Hi, we want our own hand pipette for teaching and routine labs: one channel, 10 to 100 µL in 1 µL steps, with the volume shown as a plain number. Technicians use these for hours, so one hand does everything except changing the setting, and the pipette should rest on the index finger between strokes. Plan for 100,000 a year at no more than €15 each, assembled.

Errors may be 3% at 10 µL and 1.5% at 100 µL, and the lab must be able to correct a drifting one without upsetting the reading. Thumb travel stays under 18 mm in all. Measuring takes at most 10 N. Pushing out the last drop takes at most 25 N, but with a clear step of 5 N or more so nobody does it by accident. Throwing off the tip takes at most 25 N. Going from one end of the range to the other takes 20 seconds at most, and the setting mustn't creep. Without a tip, keep it within 250 mm long, 70 mm deep and 30 mm wide, and under 90 g.

It must take the usual 200 µL tips: 50 mm long, rim 7.3 mm across, mouth 5.2 mm, seated 7 mm deep. The matching seat is 4.75 mm across its end and widens 0.07 mm per mm for 10 mm. People jab tips on, so allow 50 N straight up the seat. It works at 15 to 40 °C and gets wiped with 70% ethanol. Whatever sample vapour can reach at the lower end must come off with ordinary tools, and its outer parts must stand an autoclave at 121 °C.

## Design

**How little 0.3 µL is**

I choose an air cushion between piston and liquid, so that only the disposable tip touches the sample. The piston's diameter then settles most other things. With 3.2 mm the area is 8.04 mm², and 12.5 mm of stroke sweeps 100.5 µL. A 2.5 mm piston needs 20.5 mm for the same volume; with 3 mm more for the last drop that is 23.5 mm, over the 18 allowed. A 4 mm piston needs only 8 mm, but then 0.1 mm of error at a stop costs 1.26 µL instead of 0.80. I stay at 3.2.

The 3% at 10 µL is 0.3 µL, or 0.037 mm of piston travel. So the parts between the upper and lower stops must be few, and must not swell.

**Setting and reading with one screw**

A spindle screws through a nut that can slide but not turn. The return spring holds the nut up against a fixed ledge. Turning the cap lowers the spindle and its knob, which shortens the way to the lower stop. The pitch is 1.25 mm, so one turn is 10 µL and the range takes nine turns, which allows two seconds a turn. The dial runs half a turn past each end before it meets a stop. A separately adjusted upper stop would keep the cap at one height, but needs its own drive to the display.

A straight scale would put the 1 µL marks 0.125 mm apart, which nobody can read. I use three figure rings. The units ring turns with the spindle, which slides through it on two unequal keys. Two carry teeth turn an eight-tooth pinion a quarter turn per revolution, and that moves the next ring's twenty teeth on by two, one figure. Between carries the pinion's wide teeth ride on the ring's rim and lock it.

The rings surround the plunger. Beside it, a 16 mm ring next to the 8.6 mm spindle makes 24.6 mm before any wall, and needs gears from the spindle. In line, the stack would add 17 mm of length.

A stainless click spring drops two noses into opposite notches of the units ring, ten to a turn. I estimate 1.5 N in the notches and 3.1 N on the crests, to be tested.

**Two stops under one thumb**

The knob's shoulder lands on a sprung cup. This is the measuring stop. A harder push takes the cup 3 mm further to a fixed ledge and clears the tip. The return spring (0.45 mm wire, 4.55 mm mean diameter, 38 coils) has 0.10 N/mm and is compressed 46 mm at rest: 4.6 N. At the first stop it gives 5.9 N, and with about 1.4 N of seal drag the thumb feels 7.3 N. With 0.5 mm wire and 42 coils it would have 0.143 N/mm, and the first stroke after standing could need 4.6 + 11.25 x 0.143 + 4.2 = 10.4 N at 10 µL, over the 10 allowed. The blow-out spring is preloaded 9.5 mm at 0.81 N/mm, so the step is 7.7 N.

The cup rests against a calibration nut with a 1 mm pitch. One turn moves the first stop by 8 µL and leaves the figures alone. It corrects an offset, not an error that grows with volume. An O-ring in its skirt brakes it.

The upper ledge, the cup's ledge and the calibration thread all belong to one core frame. It is glass-filled PBT, which takes up very little water. The counter base below is glass-filled polyamide; it may swell a little, as it lies outside the stroke's chain.

**Seal and cone**

The piston is ground stainless steel in a greased, stationary 3 x 1.5 O-ring. The gland is 5.85 mm across, which leaves 1.325 mm for a 1.5 mm cord: 12% squeeze. A small spring holds the ring on its seat with 3.3 N. The return spring stands on a separate bush on the cone's rim, so its changing force stays off the ring.

The cone could be turned from stainless bar, but its 18 mm flange and slim nose would turn most of the bar into chips. The cost aim decides for moulded PVDF, which also bears 121 °C. The cavity forms the seat and a polished pin the gland, both without a seam. At 50 N the end face, 7.8 mm² inside its rounded edge, carries 6.4 MPa.

The cone's M14 x 1 thread runs into the counter base and clamps a 1.5 mm shelf of the handle between them. With the sleeve off, an 11 mm hexagon stands out for an open spanner. The cone comes away with the seal, and the piston follows.

**Getting the tip off**

Seated 7 mm deep, the tip has 4.75 + 0.07 x 7 - 5.2 = 0.04 mm of press, taken up over the last 0.57 mm. I estimate 148 N between the tapers. With friction of 0.15 the tip lets go at 148 x (0.15 - 0.035) = 17 N; the ejector spring adds 3.1 N, so the button needs 20 N.

The button is on the back, and a pusher runs down inside the handle to a sleeve around the cone. A direct push needs no gearing. It acts about 15 mm off the axis, but the sleeve is long: 17 x 15 / 81 gives only about 3 N sideways. Seven millimetres of travel, less 0.25 of play in the latch, leave the tip on the last 1 mm of the cone, with 0.4 mm of play, so it drops.

**Shapes that come out of a mould**

At 100,000 a year a €30,000 mould adds €0.30 to the first year's pieces, so nearly everything is injection moulded. The handle is ABS with a 1.5 mm wall; its bore opens upward for one long core. The finger hook is cored from above, and a snapped PP cover closes it. Rings, pinions, nuts, cup and spindle are POM, for sliding and for small teeth. The spindle's mould parts along its axis, so thread and keyways need no draft along their length. The polycarbonate window is bonded into a bevel. The click spring is stamped, the piston turned and ground, and the coil springs are wound. I buy both O-rings, the pinion axle and the knob screw.

**Putting it together**

Spindle and nut go into the core frame from below, then the click spring. The rings and pinions are stacked on the counter base, reading 100, and this snaps between the frame's two legs. The ejector spring goes onto its pin. The frame is pressed into the handle, with the window already bonded. From above follow blow-out spring, cup, calibration nut, knob, screw and cap. The cone is filled with seal, springs and piston and screwed in. The ejector slides in, and the sleeve latches to it while the button is held down. The hook cover comes last, then a leak test and calibration by weighing water.

**Against the brief**

- Range and 1 µL steps: met, 1.25 to 12.5 mm of stroke and ten clicks a turn. Plain number: the rings' figures aren't in the model yet and must be added. End to end in 20 seconds: nine turns, to be tested.
- One-handed work, resting on the index finger: to be tested with users; the hook and both buttons are laid out for it.
- Errors of 3% and 1.5%: to be tested by weighing. From 20 to 40 °C, 21 mm of POM in the 10 µL chain grows about 0.046 mm and 20 mm of PBT 0.012, which uses 0.034 of the 0.037 mm. Cup and calibration nut must become glass-filled PBT too. Correction without changing the reading: met.
- Thumb travel: met, 15.5 mm at 100 µL and 16.1 at the dial's upper end.
- Measuring force: 7.3 N by calculation, met if the seal drags as estimated. The first stroke after standing may need up to 4.6 + 11.25 x 0.10 + 4.2 = 9.9 N at 10 µL, to be tested on seals that have stood, as the 4.2 N is a guess.
- Last drop: 17.7 N with a 7.7 N step, met on the same condition.
- Tip ejection: 20 N by calculation, to be tested. Friction decides it: at 0.25 the button needs 35 N and misses the target. If the test shows more than 0.18, shallow lengthwise flutes in the cone's seat, above a plain sealing band, must bring the 148 N down to 90 N before release: 90 x (0.25 - 0.035) + 3.1 = 22 N, with grip and tightness to be tested again. The model doesn't have these flutes yet. After a 50 N jab the tip sits deeper and the button needs 50 x 0.115 / 0.185 + 3.1 = 34 N, a miss: the sleeve's end must come down from 7.8 mm to just above 7, to stop the rim.
- Setting mustn't creep: to be tested. The thread's slope is only about 0.06, and the clicks hold as well.
- Size: met, 225.6 mm long at the dial's upper end, 60.7 deep, 25.3 wide.
- Mass: met, 77 g at most.
- Tip seat: met as drawn, 4.75 mm across and 0.07 wider per mm for 10 mm. 50 N on it: met, at 6.4 MPa; PVDF yields at about 50.
- 15 to 40 °C and ethanol wipes: to be tested, above all at the window's bond.
- Lower end off with ordinary tools: met, one spanner. Autoclave: cone and sleeve are chosen for it, repeated cycles to be tested. The ABS handle must stay out.
- Cost: not costed; pieces, moulds and assembly must be added up against the €15 before release. Moulded parts, the plastic cone, the direct ejector and standard bought parts serve it.

Another thin margin is the piston's return: 4.6 N of spring against up to 4.2 N that I expect the seal to need after standing. A stronger spring would be felt in every stroke, so I keep the 4.6 N and test the return after storage. If it sticks, or the first stroke passes 10 N, the seal needs a lighter squeeze.

design.py (build123d, millimetres) builds the pieces and their assembly, and ends with product, the parts list, where each made piece names the folder of its shop programs. Its other words: bodies: what moves as one, the first standing still; joins: how the copies of a body hold; joints: a tree, each at 0 in the pose drawn; stops: copies that meet at the end of a range; couples: gears, screws, belts and cables; followers: pushed along until they touch; springs: their two ends; order: each copy with the way it comes from, and how far; show: about six seconds of the product at work; stands: false if it is held, hung or bolted down; prop: only held or worked on; pushed: stays until it is moved on; bends: pressed aside as the other moves; yearly: how many are made in a year; spec: the ratings, loads, sizes and flows of such a product. Part 1 of 2:

FILE: design.py
"""Adjustable single-channel micropipette, 10 to 100 µL, set to 100 µL.

Every piece has its Z along the pipette, X toward the finger hook and Y toward the window.
Levels (..._Z) count from the end of the tip cone; housing pieces are drawn at their levels, small pieces from z = 0.
"""
from math import acos, cos, hypot, pi, radians, sin, sqrt, tan

from build123d import *

LENGTH = 225
DRAFT = 0.55
SLOPE = tan(radians(DRAFT))
GATE_FLAT, GATE_ROOM = 0.45, 0.6  # depths that keep a gate's vestige off the next piece

# Metering: 3.2 mm of piston over 12.5 mm sweeps 100.5 µL
PISTON_D, PITCH, TURNS, BLOW_OUT = 3.2, 1.25, 9, 3
SETTING = TURNS * PITCH
STROKE = SETTING + PITCH
OVERRUN = PITCH / 2  # the dial runs five clicks past each end of the range
FULL_STROKE, EJECT = STROKE + BLOW_OUT, 7

# Handle
FOOT_Z, TOP_Z, TOP_ANGLE, WALL = 83.5, 200, 7, 1.5
FRONT_R, BACK_X = (11.8, 13.2), (17.7, 18.8)  # at the foot, at the top
FACET_X, SIDE_ANGLE, CORNER_R = (3.8, -5.8), 26, 2.5
SEAM_X, SEAM_STEP, SLOT_Z = -11, 0.3, 182
WINDOW_X, WINDOW_Z, WINDOW_W, WINDOW_L = -1.5, 125, 5.5, 22.5
RECESS_L, PANE_Y, PANE_T = 25, 11.35, 1  # the pane lies flush in the floor of a shallow recess
SHELF_Z = 96  # inner shelf, clamped between cone and counter base; its back edge guides the pusher
OVER_Z = TOP_Z + 4  # clear above the sloping top
# Finger hook, root to tip: underside (x, z), top (x, z), width, lower and upper edge radius
HOOK = [((6.5, 187.5), (6.5, 202.2), 21, 2, 0.6), ((10, 190.4), (10, 202.3), 20.2, 2, 0.6), ((13.5, 193.3), (13.5, 202.5), 19.3, 2, 0.6),
        ((17, 195.6), (17, 202.6), 18.3, 2, 0.6), ((20.5, 196.8), (20.5, 202.4), 17.2, 2, 0.6), ((23.7, 196.9), (24.3, 201.6), 16.1, 1.9, 0.6),
        ((26.6, 196.1), (27.9, 199.6), 15, 1.7, 0.6), ((29.2, 194.3), (31, 196.8), 13.6, 1.4, 0.6), ((31.1, 192.1), (33.1, 193.5), 11.6, 1.1, 0.6),
        ((32.4, 190.4), (34.1, 191.3), 9, 0.8, 0.6), ((33.2, 189.7), (34.1, 190.1), 5.5, 0.4, 0.35)]
COVER_SEAT = [(10, 200.8), (15, 201.5), (19.5, 201.8), (23.5, 201.3), (27.5, 199.3), (31.5, 195.7)]
COVER_TOP = [(10, 202.3), (15, 203.2), (19.5, 203.5), (23.5, 203.1), (27.5, 201.7), (31.5, 198.9)]
COVER_X, COVER_W = (10.5, 31), (15, 10)
CATCH_X, CATCH_Y, CATCH_Z, COVER_BARB = 23.2, 3.6, 198, 0.3  # the cover's two barbs, inside the slot of the hook

# Tip cone: "tip cone 200", 4.75 across its end, widening 0.07 a mm for 10 mm
CONE_D, CONE_TAPER, CONE_L = 4.75, 0.07, 10
NECK_Z, NECK_R, CYLINDER_Z = 30, 1.1, 52.5  # the air way is narrow as far as the piston's lowest place
GLAND_Z, GLAND_D, GLAND_L, CORD = 72, 5.85, 2.2, 1.5  # gland of an O-ring 3 x 1.5
FLANGE_Z, FLANGE_R, HEXAGON_AF, CONE_TOP_Z, CONE_THREAD = 94, 9, 11, 104.5, 14  # spanner size 11, M14 x 1

# Disposable tip: "tip 200", 7.3 x 50, its bore 5.2 at the mouth and tapered like the cone
TIP_L, TIP_COLLAR_D, TIP_COLLAR_H, TIP_NOSE_L = 50, (6.6, 7.3), 9, 15  # the collar at its shoulder, at its rim
TIP_BORE, TIP_WALL, TIP_RIM, TIP_RIBS = (0.5, 2.4, 5.2), 0.5, 0.8, 6  # the bore at the outlet, over the nose, at the mouth
TIP_SEAT = 7  # the level of the seated tip's rim
TIP_WEDGE = TIP_SEAT - (TIP_BORE[2] - CONE_D) / CONE_TAPER  # the last of its way on, which gives 0.04 of press

# Ejector and sleeve
SLEEVE_Z, FLARE_Z, COLLAR_Z = 7.8, (66.8, 73.3), 83.7
TUBE_R, TUBE_BORE_R, BELL_R, BELL_BACK, BELL_WALL = (3.7, 4.6), (2.9, 3.5), 7.4, -12.3, 1.15
RIM_X, PAD_Z, PAD_X, PAD_W = -11.3, 194.6, -26.6, (18.7, 11.6)
PUSHER_WALL, PUSHER_INSET, PUSHER_TAPER, PUSHER_FILLET = 1.1, WALL + 0.55, 0.7, 0.55
NOTCH_X, NOTCH_W, LATCH_Z, TOOTH_X, TOOTH_W = -12.6, 5.1, 87, -15.7, 1.8
COLLAR_LEAD, TONGUE_END_Z, TONGUE_X = 1.6, LATCH_Z - 2, PUSHER_INSET + PUSHER_WALL - BACK_X[0]
TONGUE_Z = FLANGE_Z + 0.25  # the pusher's shoulder leaves the latch room to close
LUG_X, LUG_Z, PUSHER_SEAT_Z, EJECTOR_SPRING_X, SPRING_PIN_L = -14.3, 143, 171, -12.7, 14

# Counter: 20 teeth on each ring, 8 on each pinion
MODULE, RING_TEETH, PINION_TEETH, BACKLASH = 0.75, 20, 8, 0.16
FIGURES, RING_ROOT = 10, MODULE * (RING_TEETH / 2 - 1.25)
AXLE_X = -MODULE * (RING_TEETH + PINION_TEETH) / 2
RING_Z, RING_PITCH, DRUM_R, ARBOR_D = 120, 5.7, 8, 11.1
CARRY_H, DRUM_TOP, UNITS_H = 1.2, 4.3, 6
CARRY_ANGLE = 180 + 180 / FIGURES  # the rings stand just before the carry from 100 to 099
UNITS_Z = RING_Z + 2 * RING_PITCH
ARBOR_Z = UNITS_Z + 3
PINION_Z, PINION_HUB_R, AXLE_D, AXLE_HOLE, AXLE_L, AXLE_Z = 122, 1.65, 1.5, 1.6, 20, 117.5
RUNNING, END_PLAY = 0.1, 0.3  # play: a side in a bearing, and along the pinions' axle
PINION_HUB = RING_Z + DRUM_TOP + END_PLAY - PINION_Z
BASE_Z, CORE_Z, WEB_Z, BASE_R, BASE_AF, REGISTER_R = SHELF_Z + WALL, 106, 118.5, 10.3, 19.4, 8.5
BARB_Z, BARB_W, BARB_H = 108, 3, 0.8

# Click spring: a ring of strip with two opposite noses, which flexes between two ears
CLICK_T, CLICK_BEND_R, CLICK_ANGLE = 0.18, 0.75, 50
CLICK_R, CLICK_HOLE_R, EAR_R, EAR_W = 6.5, 4.7, 8.25, 4
CLICK_GAP, CLICK_LIFT, CLICK_PRELOAD = 0.6, 0.45, 0.4
CLICK_Z, NOSE_DROP = UNITS_Z + UNITS_H + CLICK_GAP, CLICK_GAP + CLICK_LIFT + CLICK_PRELOAD
CLICK_LEG = (NOSE_DROP - (2 * CLICK_BEND_R + CLICK_T) * (1 - cos(radians(CLICK_ANGLE)))) / sin(radians(CLICK_ANGLE))

# Core frame
CORE_R, BAND_Z, CORE_DROP, CORE_PRESS = 9.8, 191, 0.6, 0.04
CORE_SLOT_W, CORE_SLOT_R = 9.6, 1.5

# Plunger
CAP_R, CAP_H, CAP_DOME, CAP_WALL, FACETS, STEM_D = 9, 7.7, 80, 0.95, 10, 10.7
HEAD_R, HEAD_Z = CAP_R - CAP_WALL / cos(pi / FACETS), (216.9, 222.8)
CAP_BARB, STEP_Z = 0.25, LENGTH - CAP_H + 1  # two barbs of the cap catch under a step of the head
SHOULDER_Z, KNOB_FLOOR, PILOT_D, PILOT_L = 195, 2, 1.8, 9  # pilot for a tapping screw 2.2
SPINDLE_Z, SPINDLE_THREAD, SHAFT_D, SPIGOT_D, SPIGOT_AF = 132, 7, 8.6, 5.4, 4.4
KEY_R, KEYS = 3.45, {1: 1.8, -1: 2.4}  # side and width: unequal, so that the units ring fits one way
CUP_R, CUP_FLOOR, NOSE_R, NOSE_HOLE_R = 8.3, 1.2, 4.1, 4.45
CAL_Z, CAL_H, CAL_SKIRT, CAL_THREAD = 190.5, 7.7, 3.7, 18  # M18 x 1
CAL_GROOVE, CAL_GROOVE_R = (0.9, 2.2), 7.65  # for an O-ring 15 x 1
CAL_FOOT_Z, CAL_TOP_Z = CAL_Z + CAL_SKIRT - 1, TOP_Z - CORE_DROP
CUP_Z = SHOULDER_Z - STROKE - CUP_FLOOR
LEDGE_TOP_Z = CUP_Z - BLOW_OUT
LEDGE_Z = LEDGE_TOP_Z - 2
NUT_R, NUT_H, NUT_FLANGE, RIB_W, RIB_R = 7.2, 6, 2.8, 2, 6.1
RIB_ANGLE = 93  # to either side, so 174 degrees apart: the nut fits one way
RIBS = dict(count=2, start_angle=-RIB_ANGLE, angular_range=4 * RIB_ANGLE)
NUT_Z = LEDGE_Z - NUT_H
STOP_Z, NOSE_Z = NUT_Z - OVERRUN, LEDGE_Z + SETTING + OVERRUN  # the spindle's collar and the knob's nose end the dial
THREAD_Z = (STOP_Z + 0.9, NOSE_Z - 0.25)
PISTON_Z, PISTON_L, PISTON_HEAD_L, KNURL_L = 69, 62, 7, 5.5  # the piston's upper end is knurled
PISTON_SEAT = PISTON_Z + PISTON_L - SPINDLE_Z + PISTON_HEAD_L
PISTON_PROFILE = [(PISTON_D / 2 - 0.35, 0), (PISTON_D / 2, 1), (PISTON_D / 2, PISTON_L - 1), (PISTON_D / 2 - 0.35, PISTON_L)]
SUPPORT_Z, SUPPORT_NOSE, SUPPORT_L, SUPPORT_R = GLAND_Z + CORD - 0.1, 1.4, 2.4, 3.75  # it lies on the O-ring, 0.6 clear of the cone's step
BUSH_Z, BUSH_FLOOR, BUSH_FLANGE = SUPPORT_Z + SUPPORT_L + 5, 1.5, 1.2

# Coil springs: wire, outside diameter, active coils, free length, lower seat, upper seat
SPRINGS = {"Return spring": (0.45, 5, 38, 88.7, BUSH_Z + BUSH_FLOOR, SPINDLE_Z - PISTON_HEAD_L),
           "Blow-out spring": (1, 16.3, 3, 20.5, LEDGE_TOP_Z, CAL_Z - CUP_FLOOR),
           "Seal spring": (0.5, 7, 3, 10, SUPPORT_Z + SUPPORT_L, BUSH_Z),
           "Ejector spring": (0.4, 3.2, 32, 37, LUG_Z, PUSHER_SEAT_Z)}

AXIS_HEIGHT = -PAD_X
UP = (Align.CENTER, Align.CENTER, Align.MIN)


def level(z):
    return Plane.XY.offset(z)


def top_plane(drop=0):
    """The handle's sloping top face."""
    return Plane((0, 0, TOP_Z - drop), x_dir=(0, 1, 0), z_dir=(-sin(radians(TOP_ANGLE)), 0, cos(radians(TOP_ANGLE))))


def handle_sizes(z):
    """Front radius, half width and depth of the back of the handle at a level."""
    share = (z - FOOT_Z) / (TOP_Z - FOOT_Z)
    r, back = (a + (b - a) * share for a, b in (FRONT_R, BACK_X))
    return r, sqrt(r**2 - FACET_X[0] ** 2), back


def handle_section(z, inset=0, like=None, step=0):
    """The handle's outline at z (or as it is at the level `like`): round front, window facets, sloping flanks, flat back."""
    r, w, back = (size - inset for size in handle_sizes(like or z))
    front, rear = sqrt(r**2 - w**2), FACET_X[1] + inset * tan(radians(SIDE_ANGLE / 2))
    flank = lambda x: w - (rear - x) * tan(radians(SIDE_ANGLE))
    seam = [(SEAM_X, flank(SEAM_X)), (SEAM_X, flank(SEAM_X) - step)] if step else []
    side = [(front, w), (rear, w), *seam, (-back, flank(-back) - step)]
    with BuildSketch(level(z)) as outline:
        with BuildLine():
            ThreePointArc((front, -w), (r, 0), (front, w))
            Polyline(*side, *[(x, -y) for x, y in reversed(side)])
        make_face()
        fillet(outline.vertices().group_by(Axis.X)[0], max(CORNER_R - inset, 0.6))
    return outline.sketch


def egg(z, r, back):
    """The sleeve's outline: round in front, drawn out to a blunt back."""
    tail = r - 3.4
    centre = back + tail
    angle = acos((r - tail) / centre)
    a, b = (r * cos(angle), r * sin(angle)), (centre + tail * cos(angle), tail * sin(angle))
    with BuildSketch(level(z)) as outline:
        with BuildLine():
            ThreePointArc((a[0], -a[1]), (r, 0), a)
            Line(a, b)
            ThreePointArc(b, (back, 0), (b[0], -b[1]))
            Line((b[0], -b[1]), (a[0], -a[1]))
        make_face()
    return outline.sketch


def disc(z, r):
    with BuildSketch(level(z)) as outline:
        Circle(r)
    return outline.sketch


def revolved(*profile):
    """A body of revolution about Z from its corners: (radius, z), or (radius, z, fillet)."""
    with BuildPart() as body:
        with BuildSketch(Plane.XZ) as outline:
            Polygon(*[corner[:2] for corner in profile], align=None)
            for r, z, size in (corner for corner in profile if len(corner) == 3):
                fillet(outline.vertices().sort_by_distance((r, z))[0], size)
        revolve(axis=Axis.Z)
    return body.part


def hook_section(under, top, width, under_r, top_r):
    """A cut across the finger hook: flat on top, slightly crowned underneath."""
    way = Vector(top[0] - under[0], 0, top[1] - under[1])
    half, crown = width / 2, width / 45
    with BuildSketch(Plane((under[0], 0, under[1]), x_dir=(0, 1, 0), z_dir=Vector(0, 1, 0).cross(way))) as outline:
        with BuildLine():
            ThreePointArc((-half, crown), (0, 0), (half, crown))
            Polyline((half, crown), (half, way.length), (-half, way.length), (-half, crown))
        make_face()
        fillet(outline.vertices().group_by(Axis.Y)[-1], top_r)
        fillet(outline.vertices().group_by(Axis.Y)[0], under_r)
    return outline.sketch


def over(curve, rise=12, reach=40):
    """The room above a curve in the XZ plane."""
    with BuildPart() as room:
        with BuildSketch(Plane.XZ.offset(-reach)):
            with BuildLine():
                line = Spline(*curve)
                Polyline(line @ 1, line @ 1 + (0, rise), line @ 0 + (0, rise), line @ 0)
            make_face()
        extrude(amount=2 * reach)
    return room.part


def cover_plan(play=0):
    x0, x1 = COVER_X
    root, tip = (w / 2 + play for w in COVER_W)
    with BuildSketch(level(COVER_SEAT[-1][1] - 2)) as outline:
        Polygon((x0 - play, -root), (x1 + play, -tip), (x1 + play, tip), (x0 - play, root), align=None)
        fillet(outline.vertices().group_by(Axis.X)[-1], 2 + play)
        fillet(outline.vertices().group_by(Axis.X)[0], 0.8 + play)
    return outline.sketch


def hook_slot():
    """The two-lobed slot under the hook, whose roof the cover's barbs catch."""
    with BuildSketch(level(CATCH_Z)) as outline:
        with Locations((CATCH_X + 0.1, 0)):
            RectangleRounded(3, 9.4, 0.8)
        with Locations((CATCH_X - 1.1, 2.9), (CATCH_X - 1.1, -2.9)):
            Circle(1.5)
    return outline.sketch


def hook_pocket():
    """The coring of the hook under its cover, and the way down for the cover's legs."""
    with BuildPart() as pocket:
        with BuildSketch(level(TOP_Z - 6)):
            Polygon((13.2, -6.1), (20.3, -5.3), (20.3, 5.3), (13.2, 6.1), align=None)
        extrude(amount=10, taper=-1)
        add(over([(12.5, 194.9), (17, 197.5), (21, 198.6)]), mode=Mode.INTERSECT)
        with BuildSketch(level(CATCH_Z)):
            with Locations((CATCH_X, 0)):
                Rectangle(2.6, 2 * CATCH_Y)
        extrude(amount=6, taper=-1)
    return pocket.part


def handle_mouth():
    """The room for the sleeve's collar with its lead-in, and the ways of cone and pusher through the shelf."""
    end = handle_section(SHELF_Z, WALL + 0.12, like=FOOT_Z)
    with BuildPart() as mouth:
        loft([handle_section(FOOT_Z, WALL - 0.3), handle_section(FOOT_Z + 0.6, WALL, like=FOOT_Z), end], ruled=True)
        extrude(end, amount=WALL)
        with BuildSketch(level(SHELF_Z)):
            with Locations((SEAM_X + 15, 0)):
                Rectangle(30, 30)
            Circle(CONE_THREAD / 2 + 0.3, mode=Mode.SUBTRACT)
        extrude(amount=WALL, mode=Mode.SUBTRACT)
    return mouth.part


def handle_bore():
    """The room for the core frame, over the shelf."""
    return Solid.make_loft([handle_section(z, WALL).wire() for z in (BASE_Z, OVER_Z)])


def window_seat(depth, wider=0):
    """The window's bevelled opening, from the floor of the recess inward."""
    with BuildPart() as seat:
        with BuildSketch(Plane.XZ.offset(-PANE_Y)):
            with Locations((WINDOW_X, WINDOW_Z)):
                Rectangle(WINDOW_W + wider, WINDOW_L + wider)
        extrude(amount=depth, taper=10)
    return seat.part


def make_handle():
    with BuildPart() as handle:
        loft([handle_section(z, inset, step=SEAM_STEP) for z, inset in ((FOOT_Z, 0.35), (FOOT_Z + 0.4, 0), (OVER_Z, 0))], ruled=True)
        loft([hook_section(*row) for row in HOOK])
        split(bisect_by=top_plane(), keep=Keep.BOTTOM)
        at_root = lambda p: p.X > HOOK[0][0][0] and SLOT_Z < p.Z < TOP_Z - 1 and abs(hypot(p.X, p.Y) - handle_sizes(p.Z)[0]) < 0.05
        fillet([edge for edge in handle.edges() if at_root(edge.center())], 1.2)
        add([handle_bore(), handle_mouth()], mode=Mode.SUBTRACT)
        # slot for the ejector button
        with BuildSketch(Plane.XZ):
            Polygon((SEAM_X, SLOT_Z + 0.15), (SEAM_X, OVER_Z), (SEAM_X - 10, OVER_Z), (SEAM_X - 10, SLOT_Z - 0.15), align=None)
        extrude(amount=20, both=True, mode=Mode.SUBTRACT)
        # recess across the facet, and the window in its floor
        with BuildSketch(Plane.XZ.offset(-PANE_Y)):
            with Locations((WINDOW_X, WINDOW_Z)):
                Rectangle(20, RECESS_L)
        extrude(amount=-1, taper=-30, mode=Mode.SUBTRACT)
        add(window_seat(WALL), mode=Mode.SUBTRACT)
        # seat, pocket and catch for the hook cover
        seat = extrude(cover_plan(0.1), amount=12, mode=Mode.PRIVATE)
        add(seat & over(COVER_SEAT), mode=Mode.SUBTRACT)
        add(hook_pocket(), mode=Mode.SUBTRACT)
        extrude(hook_slot(), amount=-4, mode=Mode.SUBTRACT)
    return handle.part


def make_hook_cover():
    with BuildPart() as cover:
        extrude(cover_plan(), amount=12)
        add(over(COVER_SEAT), mode=Mode.INTERSECT)
        add(over(COVER_TOP), mode=Mode.SUBTRACT)
        fillet(cover.faces().sort_by(lambda f: f.center().Z)[-1].edges(), 0.6)
        # two barbed legs
        leg, barb, catch = CATCH_Y - 0.05, CATCH_Y + COVER_BARB, CATCH_Z - 0.05
        with BuildSketch(Plane.YZ.offset(CATCH_X - 1)):
            Polygon((leg - 1, catch - 1), (leg - 0.1, catch - 1), (barb, catch - 0.2), (barb, catch), (leg, catch), (leg, catch + 4),
                    (leg - 1.05, catch + 4), align=None)
            mirror(about=Plane.YZ)
        extrude(amount=2)
        # two pegs, tight between the walls of the hook's pocket, hold the root down
        with Locations((14.6, 5.25, CATCH_Z + 0.7), (14.6, -5.25, CATCH_Z + 0.7)):
            Cylinder(0.8, 3.2, align=UP)
    return cover.part


def make_window():  # bonded all round its bevel, which keeps spills out
    return window_seat(PANE_T)


def core_lower_room():
    """Counter chamber, seat of the click spring and the nut's way with its two ribs."""
    seat = CLICK_Z + CLICK_T
    with BuildPart() as room:
        add(revolved((0, CORE_Z), (REGISTER_R + 0.17, CORE_Z), (EAR_R + 0.1, seat), (NUT_R + 0.5, seat), (NUT_R + 0.15, LEDGE_Z), (0, LEDGE_Z)))
        with BuildSketch(level(LEDGE_Z)):
            with PolarLocations(RIB_R + 2, **RIBS):
                Rectangle(4, RIB_W)
        extrude(amount=CLICK_Z - 0.2 - LEDGE_Z, taper=DRAFT, mode=Mode.SUBTRACT)
        # the slot for the pinions runs through both walls, and leaves two legs that spring over the barbs of the counter base
        lug = PINION_Z + 2 * RING_PITCH + END_PLAY
        with BuildSketch(Plane.YZ) as slot:
            with Locations((0, CORE_Z)):
                Trapezoid(CORE_SLOT_W, lug + 0.6 - CORE_Z, 90 - DRAFT, align=(Align.CENTER, Align.MIN))
            fillet(slot.vertices().group_by(Axis.Y)[-1], CORE_SLOT_R)
        extrude(amount=5 - AXLE_X, both=True)
        # boss and countersunk hole for the pinions' axle
        with Locations((AXLE_X, 0, lug)):
            Cylinder(PINION_HUB_R, 0.6, align=UP, mode=Mode.SUBTRACT)
            Cylinder(AXLE_HOLE / 2, AXLE_Z + AXLE_L + 0.3 - lug, align=UP)
            Cone(AXLE_HOLE / 2 + 0.4, AXLE_HOLE / 2, 0.7, align=UP)
    return room.part


def core_upper_room():
    """The way of the stop cup, and the thread of the calibration nut."""
    return revolved((0, LEDGE_Z), (NOSE_HOLE_R, LEDGE_Z), (NOSE_HOLE_R, LEDGE_TOP_Z), (CUP_R + 0.05, LEDGE_TOP_Z), (CUP_R + 0.19, CAL_FOOT_Z),
                    (CAL_THREAD / 2, CAL_FOOT_Z), (CAL_THREAD / 2, OVER_Z), (0, OVER_Z))


def make_core_frame():
    with BuildPart() as core:
        loft([handle_section(z, WALL - CORE_PRESS) for z in (BAND_Z, OVER_Z)])  # the band that is tight in the handle
        split(bisect_by=Plane.YZ.offset(SEAM_X))
        split(bisect_by=top_plane(CORE_DROP), keep=Keep.BOTTOM)
        add(revolved((12, BAND_Z), (16, BAND_Z), (16, BAND_Z + 5.2), (12, BAND_Z + 5)), mode=Mode.SUBTRACT)  # its corners are cored
        with Locations((0, 0, CORE_Z)):
            Cylinder(CORE_R, BAND_Z - CORE_Z, align=UP)
        # lug for the pinion axle, and on it the seat and the guide pin of the ejector spring
        for height, width in ((11, 3.4), (2, 6.6)):
            with BuildSketch(Plane.XZ):
                with Locations((LUG_X, LUG_Z)):
                    Rectangle(7, height, align=(Align.MIN, Align.MAX))
            extrude(amount=width / 2, both=True, taper=DRAFT)
        with Locations((EJECTOR_SPRING_X, 0, LUG_Z - 0.5)):
            add(revolved((0, 0), (1.05, 0), (1, SPRING_PIN_L - 1), (0.6, SPRING_PIN_L + 0.5), (0, SPRING_PIN_L + 0.5)))
        add([core_lower_room(), core_upper_room(), window_seat(5, wider=1.5)], mode=Mode.SUBTRACT)
        # eyes for the barbs of the counter base
        with Locations((0, 0, BARB_Z)):
            Box(BARB_W + 0.2, 30, 2.6, align=UP, mode=Mode.SUBTRACT)
    return core.part


def base_room():
    return revolved((0, BASE_Z), (CONE_THREAD / 2, BASE_Z), (CONE_THREAD / 2, CONE_TOP_Z + 0.7), (6.35, CONE_TOP_Z + 0.7), (6.15, WEB_Z),
                    (4.66, WEB_Z), (4.48, ARBOR_Z), (0, ARBOR_Z))


def make_counter_base():
    """Takes the cone's thread; its drum is the blank place in the window, its arbor carries the rings."""
    with BuildPart() as base:
        with BuildSketch(level(BASE_Z)):
            Circle(BASE_R)
            Rectangle(30, BASE_AF, mode=Mode.INTERSECT)
        extrude(amount=CORE_Z - BASE_Z)
        with Locations((REGISTER_R + 1.1, 0, CORE_Z)):  # relief for the gate of the core frame
            Box(2, 30, 1.2, mode=Mode.SUBTRACT)
        add(revolved((0, CORE_Z), (REGISTER_R, CORE_Z), (REGISTER_R, CORE_Z + 6), (DRUM_R, CORE_Z + 7), (DRUM_R, RING_Z), (ARBOR_D / 2, RING_Z),
                     (ARBOR_D / 2, ARBOR_Z - 0.5), (ARBOR_D / 2 - 0.2, ARBOR_Z), (0, ARBOR_Z)))
        # barbs: a slant presses 0.1 into the eye and draws the core frame down without play; a square ledge lies beyond it
        root, tip = REGISTER_R - 0.2, REGISTER_R + BARB_H
        bead = revolved((root, BARB_Z - 0.35), (tip - 0.35, BARB_Z + 0.1), (tip, BARB_Z + 0.1), (tip, BARB_Z + 0.7), (root, BARB_Z + 3))
        add(bead & Box(BARB_W, 30, RING_Z, align=UP, mode=Mode.PRIVATE))
        # post for the pinion axle
        with BuildSketch(level(RING_Z - 6)):
            with Locations((AXLE_X + 2, 0)):
                Rectangle(3, 2.4)
        extrude(amount=5.7)
        with Locations((AXLE_X, 0, RING_Z - 6)):
            Cylinder(2, PINION_Z - RING_Z + 6, align=UP)
        with Locations((AXLE_X, 0, AXLE_Z)):
            Cylinder(AXLE_HOLE / 2, PINION_Z - AXLE_Z, align=UP, mode=Mode.SUBTRACT)
        add(base_room(), mode=Mode.SUBTRACT)
    return base.part


def tooth(count, tip):
    """One involute tooth along +X, 20 degrees of pressure angle."""
    pitch_r = MODULE * count / 2
    base_r, root = pitch_r * cos(radians(20)), pitch_r - 1.25 * MODULE
    involute = lambda r: tan(acos(base_r / r)) - acos(base_r / r)
    half = lambda r: (pi * MODULE / 2 - BACKLASH / 2) / (2 * pitch_r) + involute(pitch_r) - involute(max(r, base_r))
    flank = [(r * cos(half(r)), r * sin(half(r))) for r in (root - 0.2, base_r, (base_r + tip) / 2, tip)]
    other = [(x, -y) for x, y in flank]
    with BuildSketch() as outline:
        with BuildLine():
            ThreePointArc(*flank[1:])
            ThreePointArc(*other[1:])
            Line(flank[3], other[3])
            Polyline(flank[1], flank[0], other[0], other[1])
        make_face()
    return outline.sketch


def carry_teeth():
    """Two neighbouring teeth, which turn the pinion once in each turn of the ring."""
    pitch = 360 / RING_TEETH
    with BuildSketch() as teeth:
        Circle(RING_ROOT)
        with PolarLocations(0, 2, CARRY_ANGLE - pitch / 2, 2 * pitch):
            add(tooth(RING_TEETH, DRUM_R - 0.02))
    return teeth.sketch


def carry_gap():
    """The gap between the carry teeth runs on into the drum's rim, and lets a wide tooth of the pinion through."""
    half = 9 * tan(pi / RING_TEETH)
    with BuildPart() as gap:
        with BuildSketch(level(CARRY_H)):
            with Locations(Rot(Z=CARRY_ANGLE)):
                Polygon((0, 0), (9, -half), (9, half), align=None)
            add(carry_teeth(), mode=Mode.SUBTRACT)
        extrude(amount=1.25)
    return gap.part


def carry_drum(height, taper=0):
    """Figure drum with the carry teeth under it; its rim locks the pinion between carries."""
    with BuildPart() as drum:
        extrude(carry_teeth(), amount=CARRY_H)
        extrude(disc(CARRY_H, DRUM_R), amount=height - CARRY_H, taper=taper)
        add(carry_gap(), mode=Mode.SUBTRACT)
    return drum.part


def make_digit_ring():
    with BuildPart() as ring:
        add(carry_drum(DRUM_TOP))
        with Locations((0, 0, DRUM_TOP)):
            Cylinder(RING_ROOT, RING_PITCH - DRUM_TOP, align=UP)
        with BuildSketch(level(DRUM_TOP)):
            with PolarLocations(0, RING_TEETH, 180 / RING_TEETH):
                add(tooth(RING_TEETH, DRUM_R + 0.1))
        extrude(amount=RING_PITCH - DRUM_TOP - 0.2)
        Cylinder(ARBOR_D / 2 + RUNNING, RING_PITCH, align=UP, mode=Mode.SUBTRACT)
    return ring.part


def make_units_ring():
    web, floor = ARBOR_Z + 0.4 - UNITS_Z, CLICK_LIFT + 0.2
    half = CLICK_LIFT + (CLICK_BEND_R + CLICK_T) * (sqrt(2) - 1)
    with BuildPart() as ring:
        add(carry_drum(UNITS_H, DRAFT))
        Cylinder(ARBOR_D / 2 + RUNNING, web, align=UP, mode=Mode.SUBTRACT)
        Cylinder(SHAFT_D / 2 + RUNNING, UNITS_H, align=UP, mode=Mode.SUBTRACT)
        # a 90 degree click notch for each figure, greased; each nose of the spring lies on both flanks
        with BuildSketch(Plane.YZ.offset(KEY_R)):
            Polygon((-half, UNITS_H), (floor - half, UNITS_H - floor), (half - floor, UNITS_H - floor), (half, UNITS_H), align=None)
        notch = extrude(amount=CLICK_R + 0.4 - KEY_R, mode=Mode.PRIVATE)
        with PolarLocations(0, FIGURES):
            add(notch, mode=Mode.SUBTRACT)
        for side, width in KEYS.items():
            with Locations((side * (KEY_R + 1.1), 0, web)):
                Box(2, width, UNITS_H - floor - web, align=UP)
    return ring.part


def make_carry_pinion():
    pitch_r = MODULE * PINION_TEETH / 2
    with BuildPart() as pinion:
        Cylinder(PINION_HUB_R, PINION_HUB, align=UP)
        with BuildSketch(level(PINION_HUB)):
            Circle(pitch_r - 1.25 * MODULE)
            with PolarLocations(0, 4, 45):  # wide teeth, which ride on the drum
                add(tooth(PINION_TEETH, pitch_r + MODULE))
        extrude(amount=RING_PITCH - PINION_HUB)
        with BuildSketch(level(PINION_HUB)):
            with PolarLocations(0, 4):  # narrow teeth, which pass under it
                add(tooth(PINION_TEETH, pitch_r + MODULE))
        extrude(amount=RING_PITCH - DRUM_TOP + CARRY_H - 2 * END_PLAY - 0.25)
        Cylinder(AXLE_HOLE / 2, RING_PITCH, align=UP, mode=Mode.SUBTRACT)
    return pinion.part


def click_plan():
    """Each ear is a fork that bites on a rib of the core frame, and bears on its seat with both prongs."""
    with BuildSketch() as plan:
        Rectangle(EAR_W, 2 * EAR_R + 1)
        Circle(EAR_R, mode=Mode.INTERSECT)
        Circle(CLICK_R)
        with PolarLocations(RIB_R + 2.25, **RIBS):
            RectangleRounded(4, RIB_W - 2 * (LEDGE_Z - CLICK_Z) * SLOPE - 0.07, 0.2, mode=Mode.SUBTRACT)
        fillet(plan.vertices().filter_by(lambda v: abs(hypot(v.X, v.Y) - CLICK_R) < 0.01 and abs(v.Y) > 1), 0.5)
        fillet(plan.vertices().filter_by(lambda v: hypot(v.X, v.Y) > EAR_R - 0.1), 0.15)
        Circle(CLICK_HOLE_R, mode=Mode.SUBTRACT)
    return plan.sketch


def click_wave(reach=EAR_R):
    """The middle of the strip, from the nose's tip out past an ear."""
    r = CLICK_BEND_R + CLICK_T / 2
    with BuildLine() as wave:
        nose = JernArc((0, CLICK_T / 2 - NOSE_DROP), (1, 0), r, CLICK_ANGLE)
        leg = PolarLine(nose @ 1, CLICK_LEG, CLICK_ANGLE)
        shoulder = JernArc(leg @ 1, leg % 1, r, -CLICK_ANGLE)
        PolarLine(shoulder @ 1, reach, 0)
    return wave.wire()


def click_sheet(reach):
    """Strip with the groove that gives both noses."""
    with BuildPart() as sheet:
        with BuildSketch(Plane.YZ):
            trace(click_wave(reach).edges(), CLICK_T)
            mirror(about=Plane.YZ)
        extrude(amount=reach, both=True)
    return sheet.part


def make_click_spring():  # drawn free: fitted, the units ring lifts both noses, 1.5 N in the notches and 3.1 N on the crests
    with BuildPart() as spring:
        add(click_sheet(EAR_R))
        extrude(click_plan(), amount=2 * NOSE_DROP, both=True, mode=Mode.INTERSECT)
    return spring.part


def spindle_room():
    step, top = STOP_Z - SPINDLE_Z - 3, SHOULDER_Z - PILOT_L - 1.5 - SPINDLE_Z
    return revolved((0, 0), (2.55, 0), (2.2, step), (1.5, step + 1.5), (1.33, top), (0, top))


def make_spindle():  # thread and lower end greased
    collar, relief, shoulder, top = (z - SPINDLE_Z for z in (STOP_Z, *THREAD_Z, SHOULDER_Z))
    keyway = UNITS_Z + UNITS_H + FULL_STROKE + 2 - SPINDLE_Z
    with BuildPart() as spindle:
        add(revolved((0, 0), (SHAFT_D / 2 - 0.4, 0), (SHAFT_D / 2, 0.6), (SHAFT_D / 2, collar - 2.5), (5.1, collar - 1.5), (5.1, collar),
                     (SPIGOT_D / 2, collar), (SPIGOT_D / 2, relief), (SPINDLE_THREAD / 2, relief), (SPINDLE_THREAD / 2, shoulder), (0, shoulder)))
        with BuildSketch(level(shoulder)):
            Circle(SPIGOT_D / 2)
            Rectangle(SPIGOT_AF, 10, mode=Mode.INTERSECT)
        extrude(amount=top - shoulder)
        for side, width in KEYS.items():  # keyways with flared mouths
            half = width / 2 + RUNNING
            with BuildSketch(Plane.YZ.offset(side * (KEY_R + 1))):
                Polygon((0, 0), (half + 0.4, 0), (half, 1), (half, keyway), (0, keyway), align=None)
                mirror(about=Plane.YZ)
            extrude(amount=1, both=True, mode=Mode.SUBTRACT)
        add(spindle_room(), mode=Mode.SUBTRACT)
        with BuildSketch(level(top)):
            Circle(PILOT_D / 2)
        extrude(amount=-PILOT_L, taper=DRAFT, mode=Mode.SUBTRACT)
    return spindle.part


def make_travelling_nut():
    with BuildPart() as nut:
        add(revolved((SPINDLE_THREAD / 2, 0), (5.2, 0), (5.3, NUT_H - NUT_FLANGE), (NUT_R, NUT_H - NUT_FLANGE), (NUT_R, NUT_H),
                     (SPINDLE_THREAD / 2, NUT_H)))
        Box(2 * NUT_R - 1.2, 30, NUT_H, align=UP, mode=Mode.INTERSECT)  # flats, which keep the gate off the bore
        with PolarLocations(RIB_R + 0.85, **RIBS):
            Box(2, RIB_W + 2 * RUNNING, NUT_H, align=UP, mode=Mode.SUBTRACT)
    return nut.part


def make_stop_cup():  # its flange centres it in the core frame; mouth and hole lead the knob in
    top, bore = CAL_Z - CUP_Z, STEM_D / 2 + 0.1
    with BuildPart() as cup:
        add(revolved((NOSE_HOLE_R, 0), (6.6, 0), (6.75, top - CUP_FLOOR, 0.3), (CUP_R, top - CUP_FLOOR), (CUP_R, top), (bore + 0.45, top),
                     (bore + 0.15, top - 0.8), (bore, CUP_FLOOR, 0.15), (NOSE_HOLE_R + 0.2, CUP_FLOOR), (NOSE_HOLE_R, CUP_FLOOR - 0.6)))
        split(bisect_by=Plane.YZ.offset(CUP_R - GATE_FLAT), keep=Keep.BOTTOM)
    return cup.part


def make_calibration_nut():  # its underside is the first stop; an O-ring in its skirt brakes it, also during the blow-out
    bore, (low, high), thread = STEM_D / 2 + 0.05, CAL_GROOVE, CAL_THREAD / 2
    with BuildPart() as nut:
        add(revolved((bore, 0), (CUP_R, 0), (CUP_R, low), (CAL_GROOVE_R, low), (CAL_GROOVE_R, high), (CUP_R, high), (CUP_R, CAL_SKIRT),
                     (thread, CAL_SKIRT), (thread, CAL_H), (bore + 0.08, CAL_H)))
        with BuildSketch(level(CAL_H)):
            with PolarLocations(6, 4, 45):  # slots for the service key
                Rectangle(3, 2)
        extrude(amount=CAL_SKIRT - CAL_H, taper=1, mode=Mode.SUBTRACT)
    return nut.part


def make_knob():
    shoulder, step, rim, top = (z - NOSE_Z for z in (SHOULDER_Z, STEP_Z, *HEAD_Z))
    foot = STEM_D / 2 - (top - shoulder) * SLOPE
    with BuildPart() as knob:
        with BuildSketch(level(step)):
            RegularPolygon(HEAD_R, FACETS)
        extrude(amount=top - step, taper=DRAFT)
        with BuildSketch(level(rim)):
            RegularPolygon(HEAD_R - CAP_BARB - 0.03, FACETS)
        extrude(amount=step - rim)
        add(revolved((0, rim), (6.4, rim), (6.35, top - 1.5, 0.4), (0, top - 1.5)), mode=Mode.SUBTRACT)
        add(revolved((0, 0), (NOSE_R - 0.25, 0), (NOSE_R - 0.07, 0.7), (NOSE_R, shoulder), (foot, shoulder), (STEM_D / 2, top), (0, top)))
        with Locations((0, 6.85, rim)):
            Sphere(0.43)  # the pip on the rim
        # well for the screw, and the socket on the spindle's flats
        add(revolved((0, shoulder), (1.2, shoulder), (1.2, shoulder + KNOB_FLOOR), (foot - 1.5, shoulder + KNOB_FLOOR, 0.6),
                     (STEM_D / 2 - 1.5, top), (0, top)), mode=Mode.SUBTRACT)
        with BuildSketch(level(shoulder)):
            Circle(SPIGOT_D / 2 + 0.02)
            Rectangle(SPIGOT_AF + 0.04, 10, mode=Mode.INTERSECT)
        extrude(amount=-shoulder, taper=-DRAFT, mode=Mode.SUBTRACT)
    return knob.part


def make_cap():
    ledge = HEAD_Z[1] - (LENGTH - CAP_H)
    with BuildPart() as cap:
        with BuildSketch() as outline:
            RegularPolygon(CAP_R, FACETS)
            fillet(outline.vertices(), 1.8)
        extrude(amount=CAP_H + 1, taper=1)
        with Locations((0, 0, CAP_H - CAP_DOME)):
            Sphere(CAP_DOME, rotation=(90, 0, 0), mode=Mode.INTERSECT)
        fillet(cap.faces().sort_by(Axis.Z)[-1].edges(), 1.2)
        with BuildSketch():
            RegularPolygon(HEAD_R, FACETS)
        extrude(amount=ledge, taper=DRAFT, mode=Mode.SUBTRACT)
        # a ledge bears on the head's rim; the pocket inside it clears the knob's gate
        with BuildSketch(level(ledge)):
            Circle(HEAD_R - 1.1)
        extrude(amount=GATE_ROOM, taper=20, mode=Mode.SUBTRACT)
        # barbs, which ramp on and off
        with BuildSketch(Plane.YZ):
            with Locations((HEAD_R * cos(pi / FACETS), STEP_Z - (LENGTH - CAP_H))):
                Polygon((0.05, 0.08), (-CAP_BARB, -0.5), (0.05, -1), align=None)
            mirror(about=Plane.YZ)
        extrude(amount=BARB_W / 2, both=True)
    return cap.part


def make_piston():
    return revolved((0, 0), *PISTON_PROFILE, (0, PISTON_L))


def make_piston_head():
    bore = PISTON_D / 2 - 0.025  # tight on the piston's knurl
    return revolved((bore, 0), (2.9, 0), (3, PISTON_HEAD_L - 1.4), (4, PISTON_HEAD_L - 1.4), (4, PISTON_HEAD_L), (2.4, PISTON_HEAD_L),
                    (2.3, PISTON_HEAD_L + 3), (1.9, PISTON_HEAD_L + 4), (0.9, PISTON_HEAD_L + 4), (0.85, PISTON_SEAT), (bore, PISTON_SEAT))


def make_seal_support():  # its nose enters the gland and pins the O-ring to its seat
    hole, nose, top = PISTON_D / 2 + RUNNING, GLAND_D / 2 - RUNNING, BUSH_Z - SUPPORT_Z - 0.6
    with BuildPart() as support:
        add(revolved((hole, 0), (nose, 0), (nose, SUPPORT_NOSE), (SUPPORT_R, SUPPORT_NOSE), (SUPPORT_R, SUPPORT_L), (nose, SUPPORT_L),
                     (nose - 0.06, top), (hole + 0.25, top), (hole + 0.07, top - 0.6)))
        split(bisect_by=Plane.YZ.offset(SUPPORT_R - GATE_FLAT), keep=Keep.BOTTOM)
    return support.part


def make_spring_bush():  # hangs on the cone's rim and keeps the return spring's force off the O-ring
    hole, rim = PISTON_D / 2 + 0.2, CONE_TOP_Z - BUSH_Z
    return revolved((hole, 0), (3.77, 0), (4, rim), (5.4, rim), (5.4, rim + BUSH_FLANGE), (2.98, rim + BUSH_FLANGE), (2.75, BUSH_FLOOR),
                    (hole + 0.2, BUSH_FLOOR), (hole, BUSH_FLOOR - 0.6))


def cone_room():
    """Air way, cylinder, gland and the room for the springs."""
    step = GLAND_Z + GLAND_L
    return revolved((0, NECK_Z), (NECK_R, NECK_Z), (1.32, CYLINDER_Z - 1), (1.75, CYLINDER_Z), (1.94, GLAND_Z), (GLAND_D / 2, GLAND_Z),
                    (GLAND_D / 2, step - 0.4), (GLAND_D / 2 + 0.2, step), (3.85, step), (4.15, CONE_TOP_Z), (0, CONE_TOP_Z))


def make_tip_cone():
    seat = (CONE_D + CONE_TAPER * CONE_L) / 2
    with BuildPart() as cone:
        add(revolved((1.37, 0), (CONE_D / 2, 0), (seat, CONE_L), (seat + 0.52, FLARE_Z[0] + 1), (5.95, FLARE_Z[1] + 2.4), (6.15, FLANGE_Z),
                     (FLANGE_R, FLANGE_Z), (FLANGE_R, SHELF_Z), (CONE_THREAD / 2, SHELF_Z), (CONE_THREAD / 2, CONE_TOP_Z),
                     (0, CONE_TOP_Z), (0, NECK_Z), (NECK_R, NECK_Z)))
        fillet(cone.edges().group_by(Axis.Z)[0].sort_by(SortBy.RADIUS)[-1], 0.3)
        # hexagon: with the sleeve off, 8 mm of it stand out of the handle for an open spanner
        with BuildSketch(level(FLANGE_Z)):
            Circle(FLANGE_R)
            RegularPolygon(HEXAGON_AF / 2 + (FLANGE_Z - FOOT_Z - 2) * SLOPE, 6, major_radius=False, mode=Mode.SUBTRACT)
        extrude(amount=FLARE_Z[0] - FLANGE_Z, taper=-DRAFT, mode=Mode.SUBTRACT)
        add(cone_room(), mode=Mode.SUBTRACT)
    return cone.part


def make_tip():  # a thin shell, with a rim for the ejector and ribs that stand on the rack; seated on the cone
    outlet, nose, mouth = (d / 2 for d in TIP_BORE)
    shoulder, rim = (d / 2 for d in TIP_COLLAR_D)
    throat = mouth - CONE_TAPER * CONE_L / 2
    bore = [(nose, TIP_NOSE_L), (throat, TIP_L - CONE_L), (mouth, TIP_L)]
    with BuildPart() as tip:
        with BuildSketch(Plane.XZ):
            Polygon((0, TIP_L - TIP_COLLAR_H), (shoulder, TIP_L - TIP_COLLAR_H), (rim - 0.1, TIP_L - TIP_RIM), (0, TIP_L - TIP_RIM), align=None)
        rib = extrude(amount=TIP_WALL / 2, both=True, mode=Mode.PRIVATE)
        add(revolved((0, 0), (outlet + TIP_WALL / 2, 0), *[(r + TIP_WALL, z) for r, z in bore], (0, TIP_L)))
        extrude(disc(TIP_L, rim), amount=-TIP_RIM)
        with PolarLocations(0, TIP_RIBS):
            add(rib)
        add(revolved((0, 0), (outlet, 0), *bore, (0, TIP_L)), mode=Mode.SUBTRACT)
    return tip.part


def sleeve_room():
    with BuildPart() as room:
        r, back, step = BELL_R - BELL_WALL, BELL_BACK + BELL_WALL, COLLAR_Z + 1.5
        loft([disc(SLEEVE_Z, TUBE_BORE_R[0]), disc(FLARE_Z[0] + 0.5, TUBE_BORE_R[1]), egg(FLARE_Z[1] + 0.6, r, back), egg(step, r + 0.15, back - 0.15)], ruled=True)
        loft([egg(step, r + 1.5, back - 0.2), egg(FLANGE_Z, r + 1.6, back - 0.3)])
    return room.part


def make_ejector_sleeve():
    with BuildPart() as sleeve:
        loft([disc(SLEEVE_Z, TUBE_R[0]), disc(FLARE_Z[0], TUBE_R[1]), egg(FLARE_Z[1], BELL_R, BELL_BACK), egg(COLLAR_Z, BELL_R + 0.15, BELL_BACK - 0.15)], ruled=True)
        fillet(sleeve.edges().group_by(Axis.Z)[0], 0.3)
        # collar, guided in the handle; its lead-in is widest in front, where the bent tongue pushes it
        lead_in = handle_section(FLANGE_Z, WALL + 0.8, like=FOOT_Z).moved(Pos(X=-0.4))
        loft([handle_section(COLLAR_Z, 2.3, like=FOOT_Z), handle_section(FLANGE_Z - COLLAR_LEAD, WALL + 0.35, like=FOOT_Z), lead_in], ruled=True)
        add(sleeve_room(), mode=Mode.SUBTRACT)
        # notch for the pusher's tongue, and the tooth that latches in it, ramped from the notch's floor
        with Locations((NOTCH_X - 3, 0, COLLAR_Z)):
            Box(6, NOTCH_W, 12, align=UP, mode=Mode.SUBTRACT)
        with BuildSketch(Plane.XZ):
            Polygon((NOTCH_X, LATCH_Z), (TOOTH_X, LATCH_Z), (TOOTH_X, LATCH_Z + 0.8), (NOTCH_X, FLANGE_Z - 0.3), align=None)
        extrude(amount=TOOTH_W / 2, both=True)
    return sleeve.part


def pusher_body(inset):
    """The pusher follows the inside of the handle's back; under the flange only its tongue is left."""
    low, high = TONGUE_END_Z, PAD_Z + 1.5
    with BuildPart() as body:
        extrude(handle_section(low, inset, like=FOOT_Z), amount=high - low)
        draft(body.faces().filter_by(Axis.Z, reverse=True), level(low), -PUSHER_TAPER)
    return body.part


def pad_plan(inset=0):
    root, tip = (w / 2 - inset for w in PAD_W)
    with BuildSketch(level(PAD_Z - 1)) as outline:
        Polygon((SEAM_X, -root), (SEAM_X, root), (PAD_X + inset, tip), (PAD_X + inset, -tip), align=None)
        fillet(outline.vertices().group_by(Axis.X)[0], 4.5 - inset)
    return outline.sketch

def ejector_room():
    """The trough of the pusher and the coring of the button, with all their corners rounded."""
    with BuildPart() as coring:
        with BuildSketch(Plane.XZ):
            Polygon((SEAM_X, PAD_Z + 1.2), (SEAM_X, PAD_Z + 3.9), (PAD_X, PAD_Z + 2.4), (PAD_X, PAD_Z + 1.5), align=None)
        extrude(amount=10, both=True)
        extrude(pad_plan(1.3), amount=8, mode=Mode.INTERSECT)
        for face in (-1, 0):
            fillet(coring.faces().sort_by(Axis.Z)[face].edges().filter_by(lambda e: e.center().X < RIM_X), PUSHER_FILLET)
    with BuildPart() as room:
        add(pusher_body(PUSHER_INSET + PUSHER_WALL))
        split(bisect_by=Plane.YZ.offset(RIM_X), keep=Keep.BOTTOM)
        # seat of the spring, and the two ribs that guide it and end the travel; their ends are a funnel
        end = LUG_Z + EJECT
        with BuildSketch(Plane.YZ.offset(RIM_X)) as ribs:
            with Locations((0, PUSHER_SEAT_Z + 0.6)):
                Rectangle(16, 1.2)
            Polygon((2.3, end), (3.1, end), (3.1, PUSHER_SEAT_Z + 1), (2, PUSHER_SEAT_Z + 1), (2, end + 2), align=None)
            mirror(about=Plane.YZ)
            fillet(ribs.vertices().filter_by(lambda v: abs(v.X) < 4 and v.Y > end + 3), PUSHER_FILLET + 0.05)
            fillet(ribs.vertices().filter_by(lambda v: v.Y < end + 3), 0.2)
        extrude(amount=-5, taper=-DRAFT, mode=Mode.SUBTRACT)
        fillet([edge for edge in room.edges(Select.NEW) if edge.center().X < RIM_X - 0.1], PUSHER_FILLET)
        add(coring.part)
    return room.part


def make_ejector():
    with BuildPart() as ejector:
        # button
        extrude(pad_plan(), amount=8)
        with BuildSketch(Plane.XZ):
            Polygon((0, PAD_Z - 0.2), (0, PAD_Z + 6.6), (PAD_X - 1, PAD_Z + 3.5), (PAD_X - 1, PAD_Z + 0.3), align=None)
        extrude(amount=12, both=True, mode=Mode.INTERSECT)
        for face, radius in ((-1, 1.5), (0, 0.6)):
            fillet(ejector.faces().sort_by(Axis.Z)[face].edges().filter_by(lambda e: e.center().X < RIM_X), radius)
        # pusher, rounded into the button's underside
        pusher = pusher_body(PUSHER_INSET)
        add(pusher)
        split(bisect_by=Plane.YZ.offset(RIM_X), keep=Keep.BOTTOM)
        underside = ejector.faces().sort_by_distance((PAD_X + 4, 0, PAD_Z))[0]
        fillet(underside.edges().filter_by(lambda e: e.distance_to(pusher) < 0.01 and e.center().X < RIM_X - 1), PUSHER_FILLET)
        add(ejector_room(), mode=Mode.SUBTRACT)
        # tongue with its eye; it stands clear of the handle, to be latched or prised off, while the button is pressed
        half = NOTCH_W / 2 - 0.25
        with BuildSketch(Plane.YZ):
            Polygon((half - 0.6, TONGUE_END_Z), (10, TONGUE_END_Z), (10, TONGUE_Z), (half, TONGUE_Z), (half, TONGUE_END_Z + 1.2), align=None)
            mirror(about=Plane.YZ)
            with Locations((0, LATCH_Z + 2.25)):
                Rectangle(TOOTH_W + 0.3, 4.5)
        extrude(amount=-20, mode=Mode.SUBTRACT)
        with BuildSketch(Plane.XZ):  # its end is bevelled to the tooth's ramp
            Polygon((TONGUE_X - 0.5, TONGUE_END_Z), (TONGUE_X + 0.5, TONGUE_END_Z), (TONGUE_X + 0.5, TONGUE_END_Z + 2), align=None)
        extrude(amount=half, both=True, mode=Mode.SUBTRACT)
    return ejector.part


def make_spring(name):  # drawn as the tube that its coils fill
    wire, outer, _, _, low, high = SPRINGS[name]
    return revolved((outer / 2 - wire, 0), (outer / 2, 0), (outer / 2, high - low), (outer / 2 - wire, high - low))


def make_o_ring(bore, cord):  # 70 Shore, drawn as sold; fitted, the greased seal is squeezed by 12%, the dry friction ring by 17%
    with BuildPart() as ring:
        Torus((bore + cord) / 2, cord / 2)
    return ring.part


def make_pinion_axle():  # ISO 2338, captive between two blind holes
    with BuildPart() as pin:
        Cylinder(AXLE_D / 2, AXLE_L, align=UP)
        chamfer(pin.edges().filter_by(GeomType.CIRCLE), 0.15)
    return pin.part


def make_knob_screw():  # pan-head tapping screw 2.2 x 9.5
    return revolved((0, -9.5), (0.2, -9.5), (1.1, -7.75), (1.1, 0), (2.1, 0), (2.1, 1.05), (1.4, 1.8), (0, 1.8))


def at(z, x=0):
    """A piece's place: the pipette lies along +x with its hook up and its window toward -y."""
    return Plane((z, 0, AXIS_HEIGHT + x), x_dir=(0, 0, 1), z_dir=(1, 0, 0)).location


def point(z, x=0):
    return [z, 0, AXIS_HEIGHT + x]


if __name__ == "__main__":
    digit_ring, carry_pinion = make_digit_ring(), make_carry_pinion()
    assembly = Compound(children=[
        at(0) * make_handle(),  # Handle-1
        at(0) * make_hook_cover(),  # Hook cover-1
        at(0) * make_window(),  # Window-1
        at(0) * make_core_frame(),  # Core frame-1
        at(0) * make_counter_base(),  # Counter base-1
        *[at(RING_Z + k * RING_PITCH) * digit_ring for k in range(2)],  # Digit ring
        at(UNITS_Z) * make_units_ring(),  # Units ring-1
        *[at(PINION_Z + k * RING_PITCH, AXLE_X) * carry_pinion for k in range(2)],  # Carry pinion
        at(AXLE_Z, AXLE_X) * make_pinion_axle(),  # Pinion axle-1
        at(CLICK_Z) * make_click_spring(),  # Click spring-1
        at(SPINDLE_Z) * make_spindle(),  # Spindle-1
        at(NUT_Z) * make_travelling_nut(),  # Travelling nut-1
        at(LEDGE_TOP_Z) * make_spring("Blow-out spring"),  # Blow-out spring-1
        at(CUP_Z) * make_stop_cup(),  # Stop cup-1
        at(CAL_Z) * make_calibration_nut(),  # Calibration nut-1
        at(CAL_Z + sum(CAL_GROOVE) / 2) * make_o_ring(15, 1),  # Friction ring-1
        at(NOSE_Z) * make_knob(),  # Knob-1
        at(SHOULDER_Z + KNOB_FLOOR) * make_knob_screw(),  # Knob screw-1
        at(LENGTH - CAP_H) * make_cap(),  # Cap-1
        at(PISTON_Z) * make_piston(),  # Piston-1
        at(SPINDLE_Z - PISTON_HEAD_L) * make_piston_head(),  # Piston head-1
        at(BUSH_Z + BUSH_FLOOR) * make_spring("Return spring"),  # Return spring-1
        at(BUSH_Z) * make_spring_bush(),  # Spring bush-1
        at(SUPPORT_Z + SUPPORT_L) * make_spring("Seal spring"),  # Seal spring-1
        at(SUPPORT_Z) * make_seal_support(),  # Seal support-1
        at((GLAND_Z + SUPPORT_Z) / 2) * make_o_ring(3, CORD),  # O-ring-1
        at(0) * make_tip_cone(),  # Tip cone-1
        at(LUG_Z, EJECTOR_SPRING_X) * make_spring("Ejector spring"),  # Ejector spring-1
        at(0) * make_ejector(),  # Ejector-1
        at(0) * make_ejector_sleeve(),  # Ejector sleeve-1
        at(TIP_SEAT - TIP_L) * make_tip(),  # Tip-1
    ])


def made(name, material, finish, **more):
    return {name: {"folder": name.lower().replace(" ", "_").replace("-", "_"), "material": material, "finish": finish, **more}}


def thread(male, d, pitch, low, high):
    return [{"male": male, "d": d, "pitch": pitch, "from": [0, 0, low], "to": [0, 0, high]}]


def joint(name, kind, moves, z, x=0, on="frame", **more):
    return {"name": name, "type": kind, "on": on, "moves": moves, "at": point(z, x), "axis": ABOVE, **more}


def put(copy, way, travel):
    return {"put": [copy], "from": way, "travel": travel}


def seated(name, body, x=0):
    low, high = SPRINGS[name][4:]
    return {"copy": f"{name}-1", "from": ["frame", point(low, x)], "to": [body, point(high, x)]}


WHITE, BLUE, BLACK = "#f1f1ee plastic", "#6b97bf plastic", "black plastic"
POM, STEEL = "acetal (POM)", "stainless steel 304"
ABOVE, BELOW = [1, 0, 0], [-1, 0, 0]
DIAL = [-360 * (SETTING + OVERRUN) / PITCH, 360 * OVERRUN / PITCH]
CALIBRATION = [360 * (z - CAL_Z - CAL_SKIRT) for z in (CAL_FOOT_Z, CAL_TOP_Z)]
CLICK_CURVE = [(0, 16), (-2, 21), (-6, 15), (-10, 10), (-26, 10), (-30, 5), (-34, 0), (-35.5, 0)]  # degrees, N mm
PLUNGER_DRAG = ["Return spring-1", ["Piston-1", "O-ring-1"]]
TIP_GRIP, TIP_GAP = ["Tip-1", "Tip cone-1"], SLEEVE_Z - TIP_SEAT

product = {
    "name": "Adjustable single-channel micropipette, 10 to 100 µL",
    "yearly": 100000,
    "stands": False,
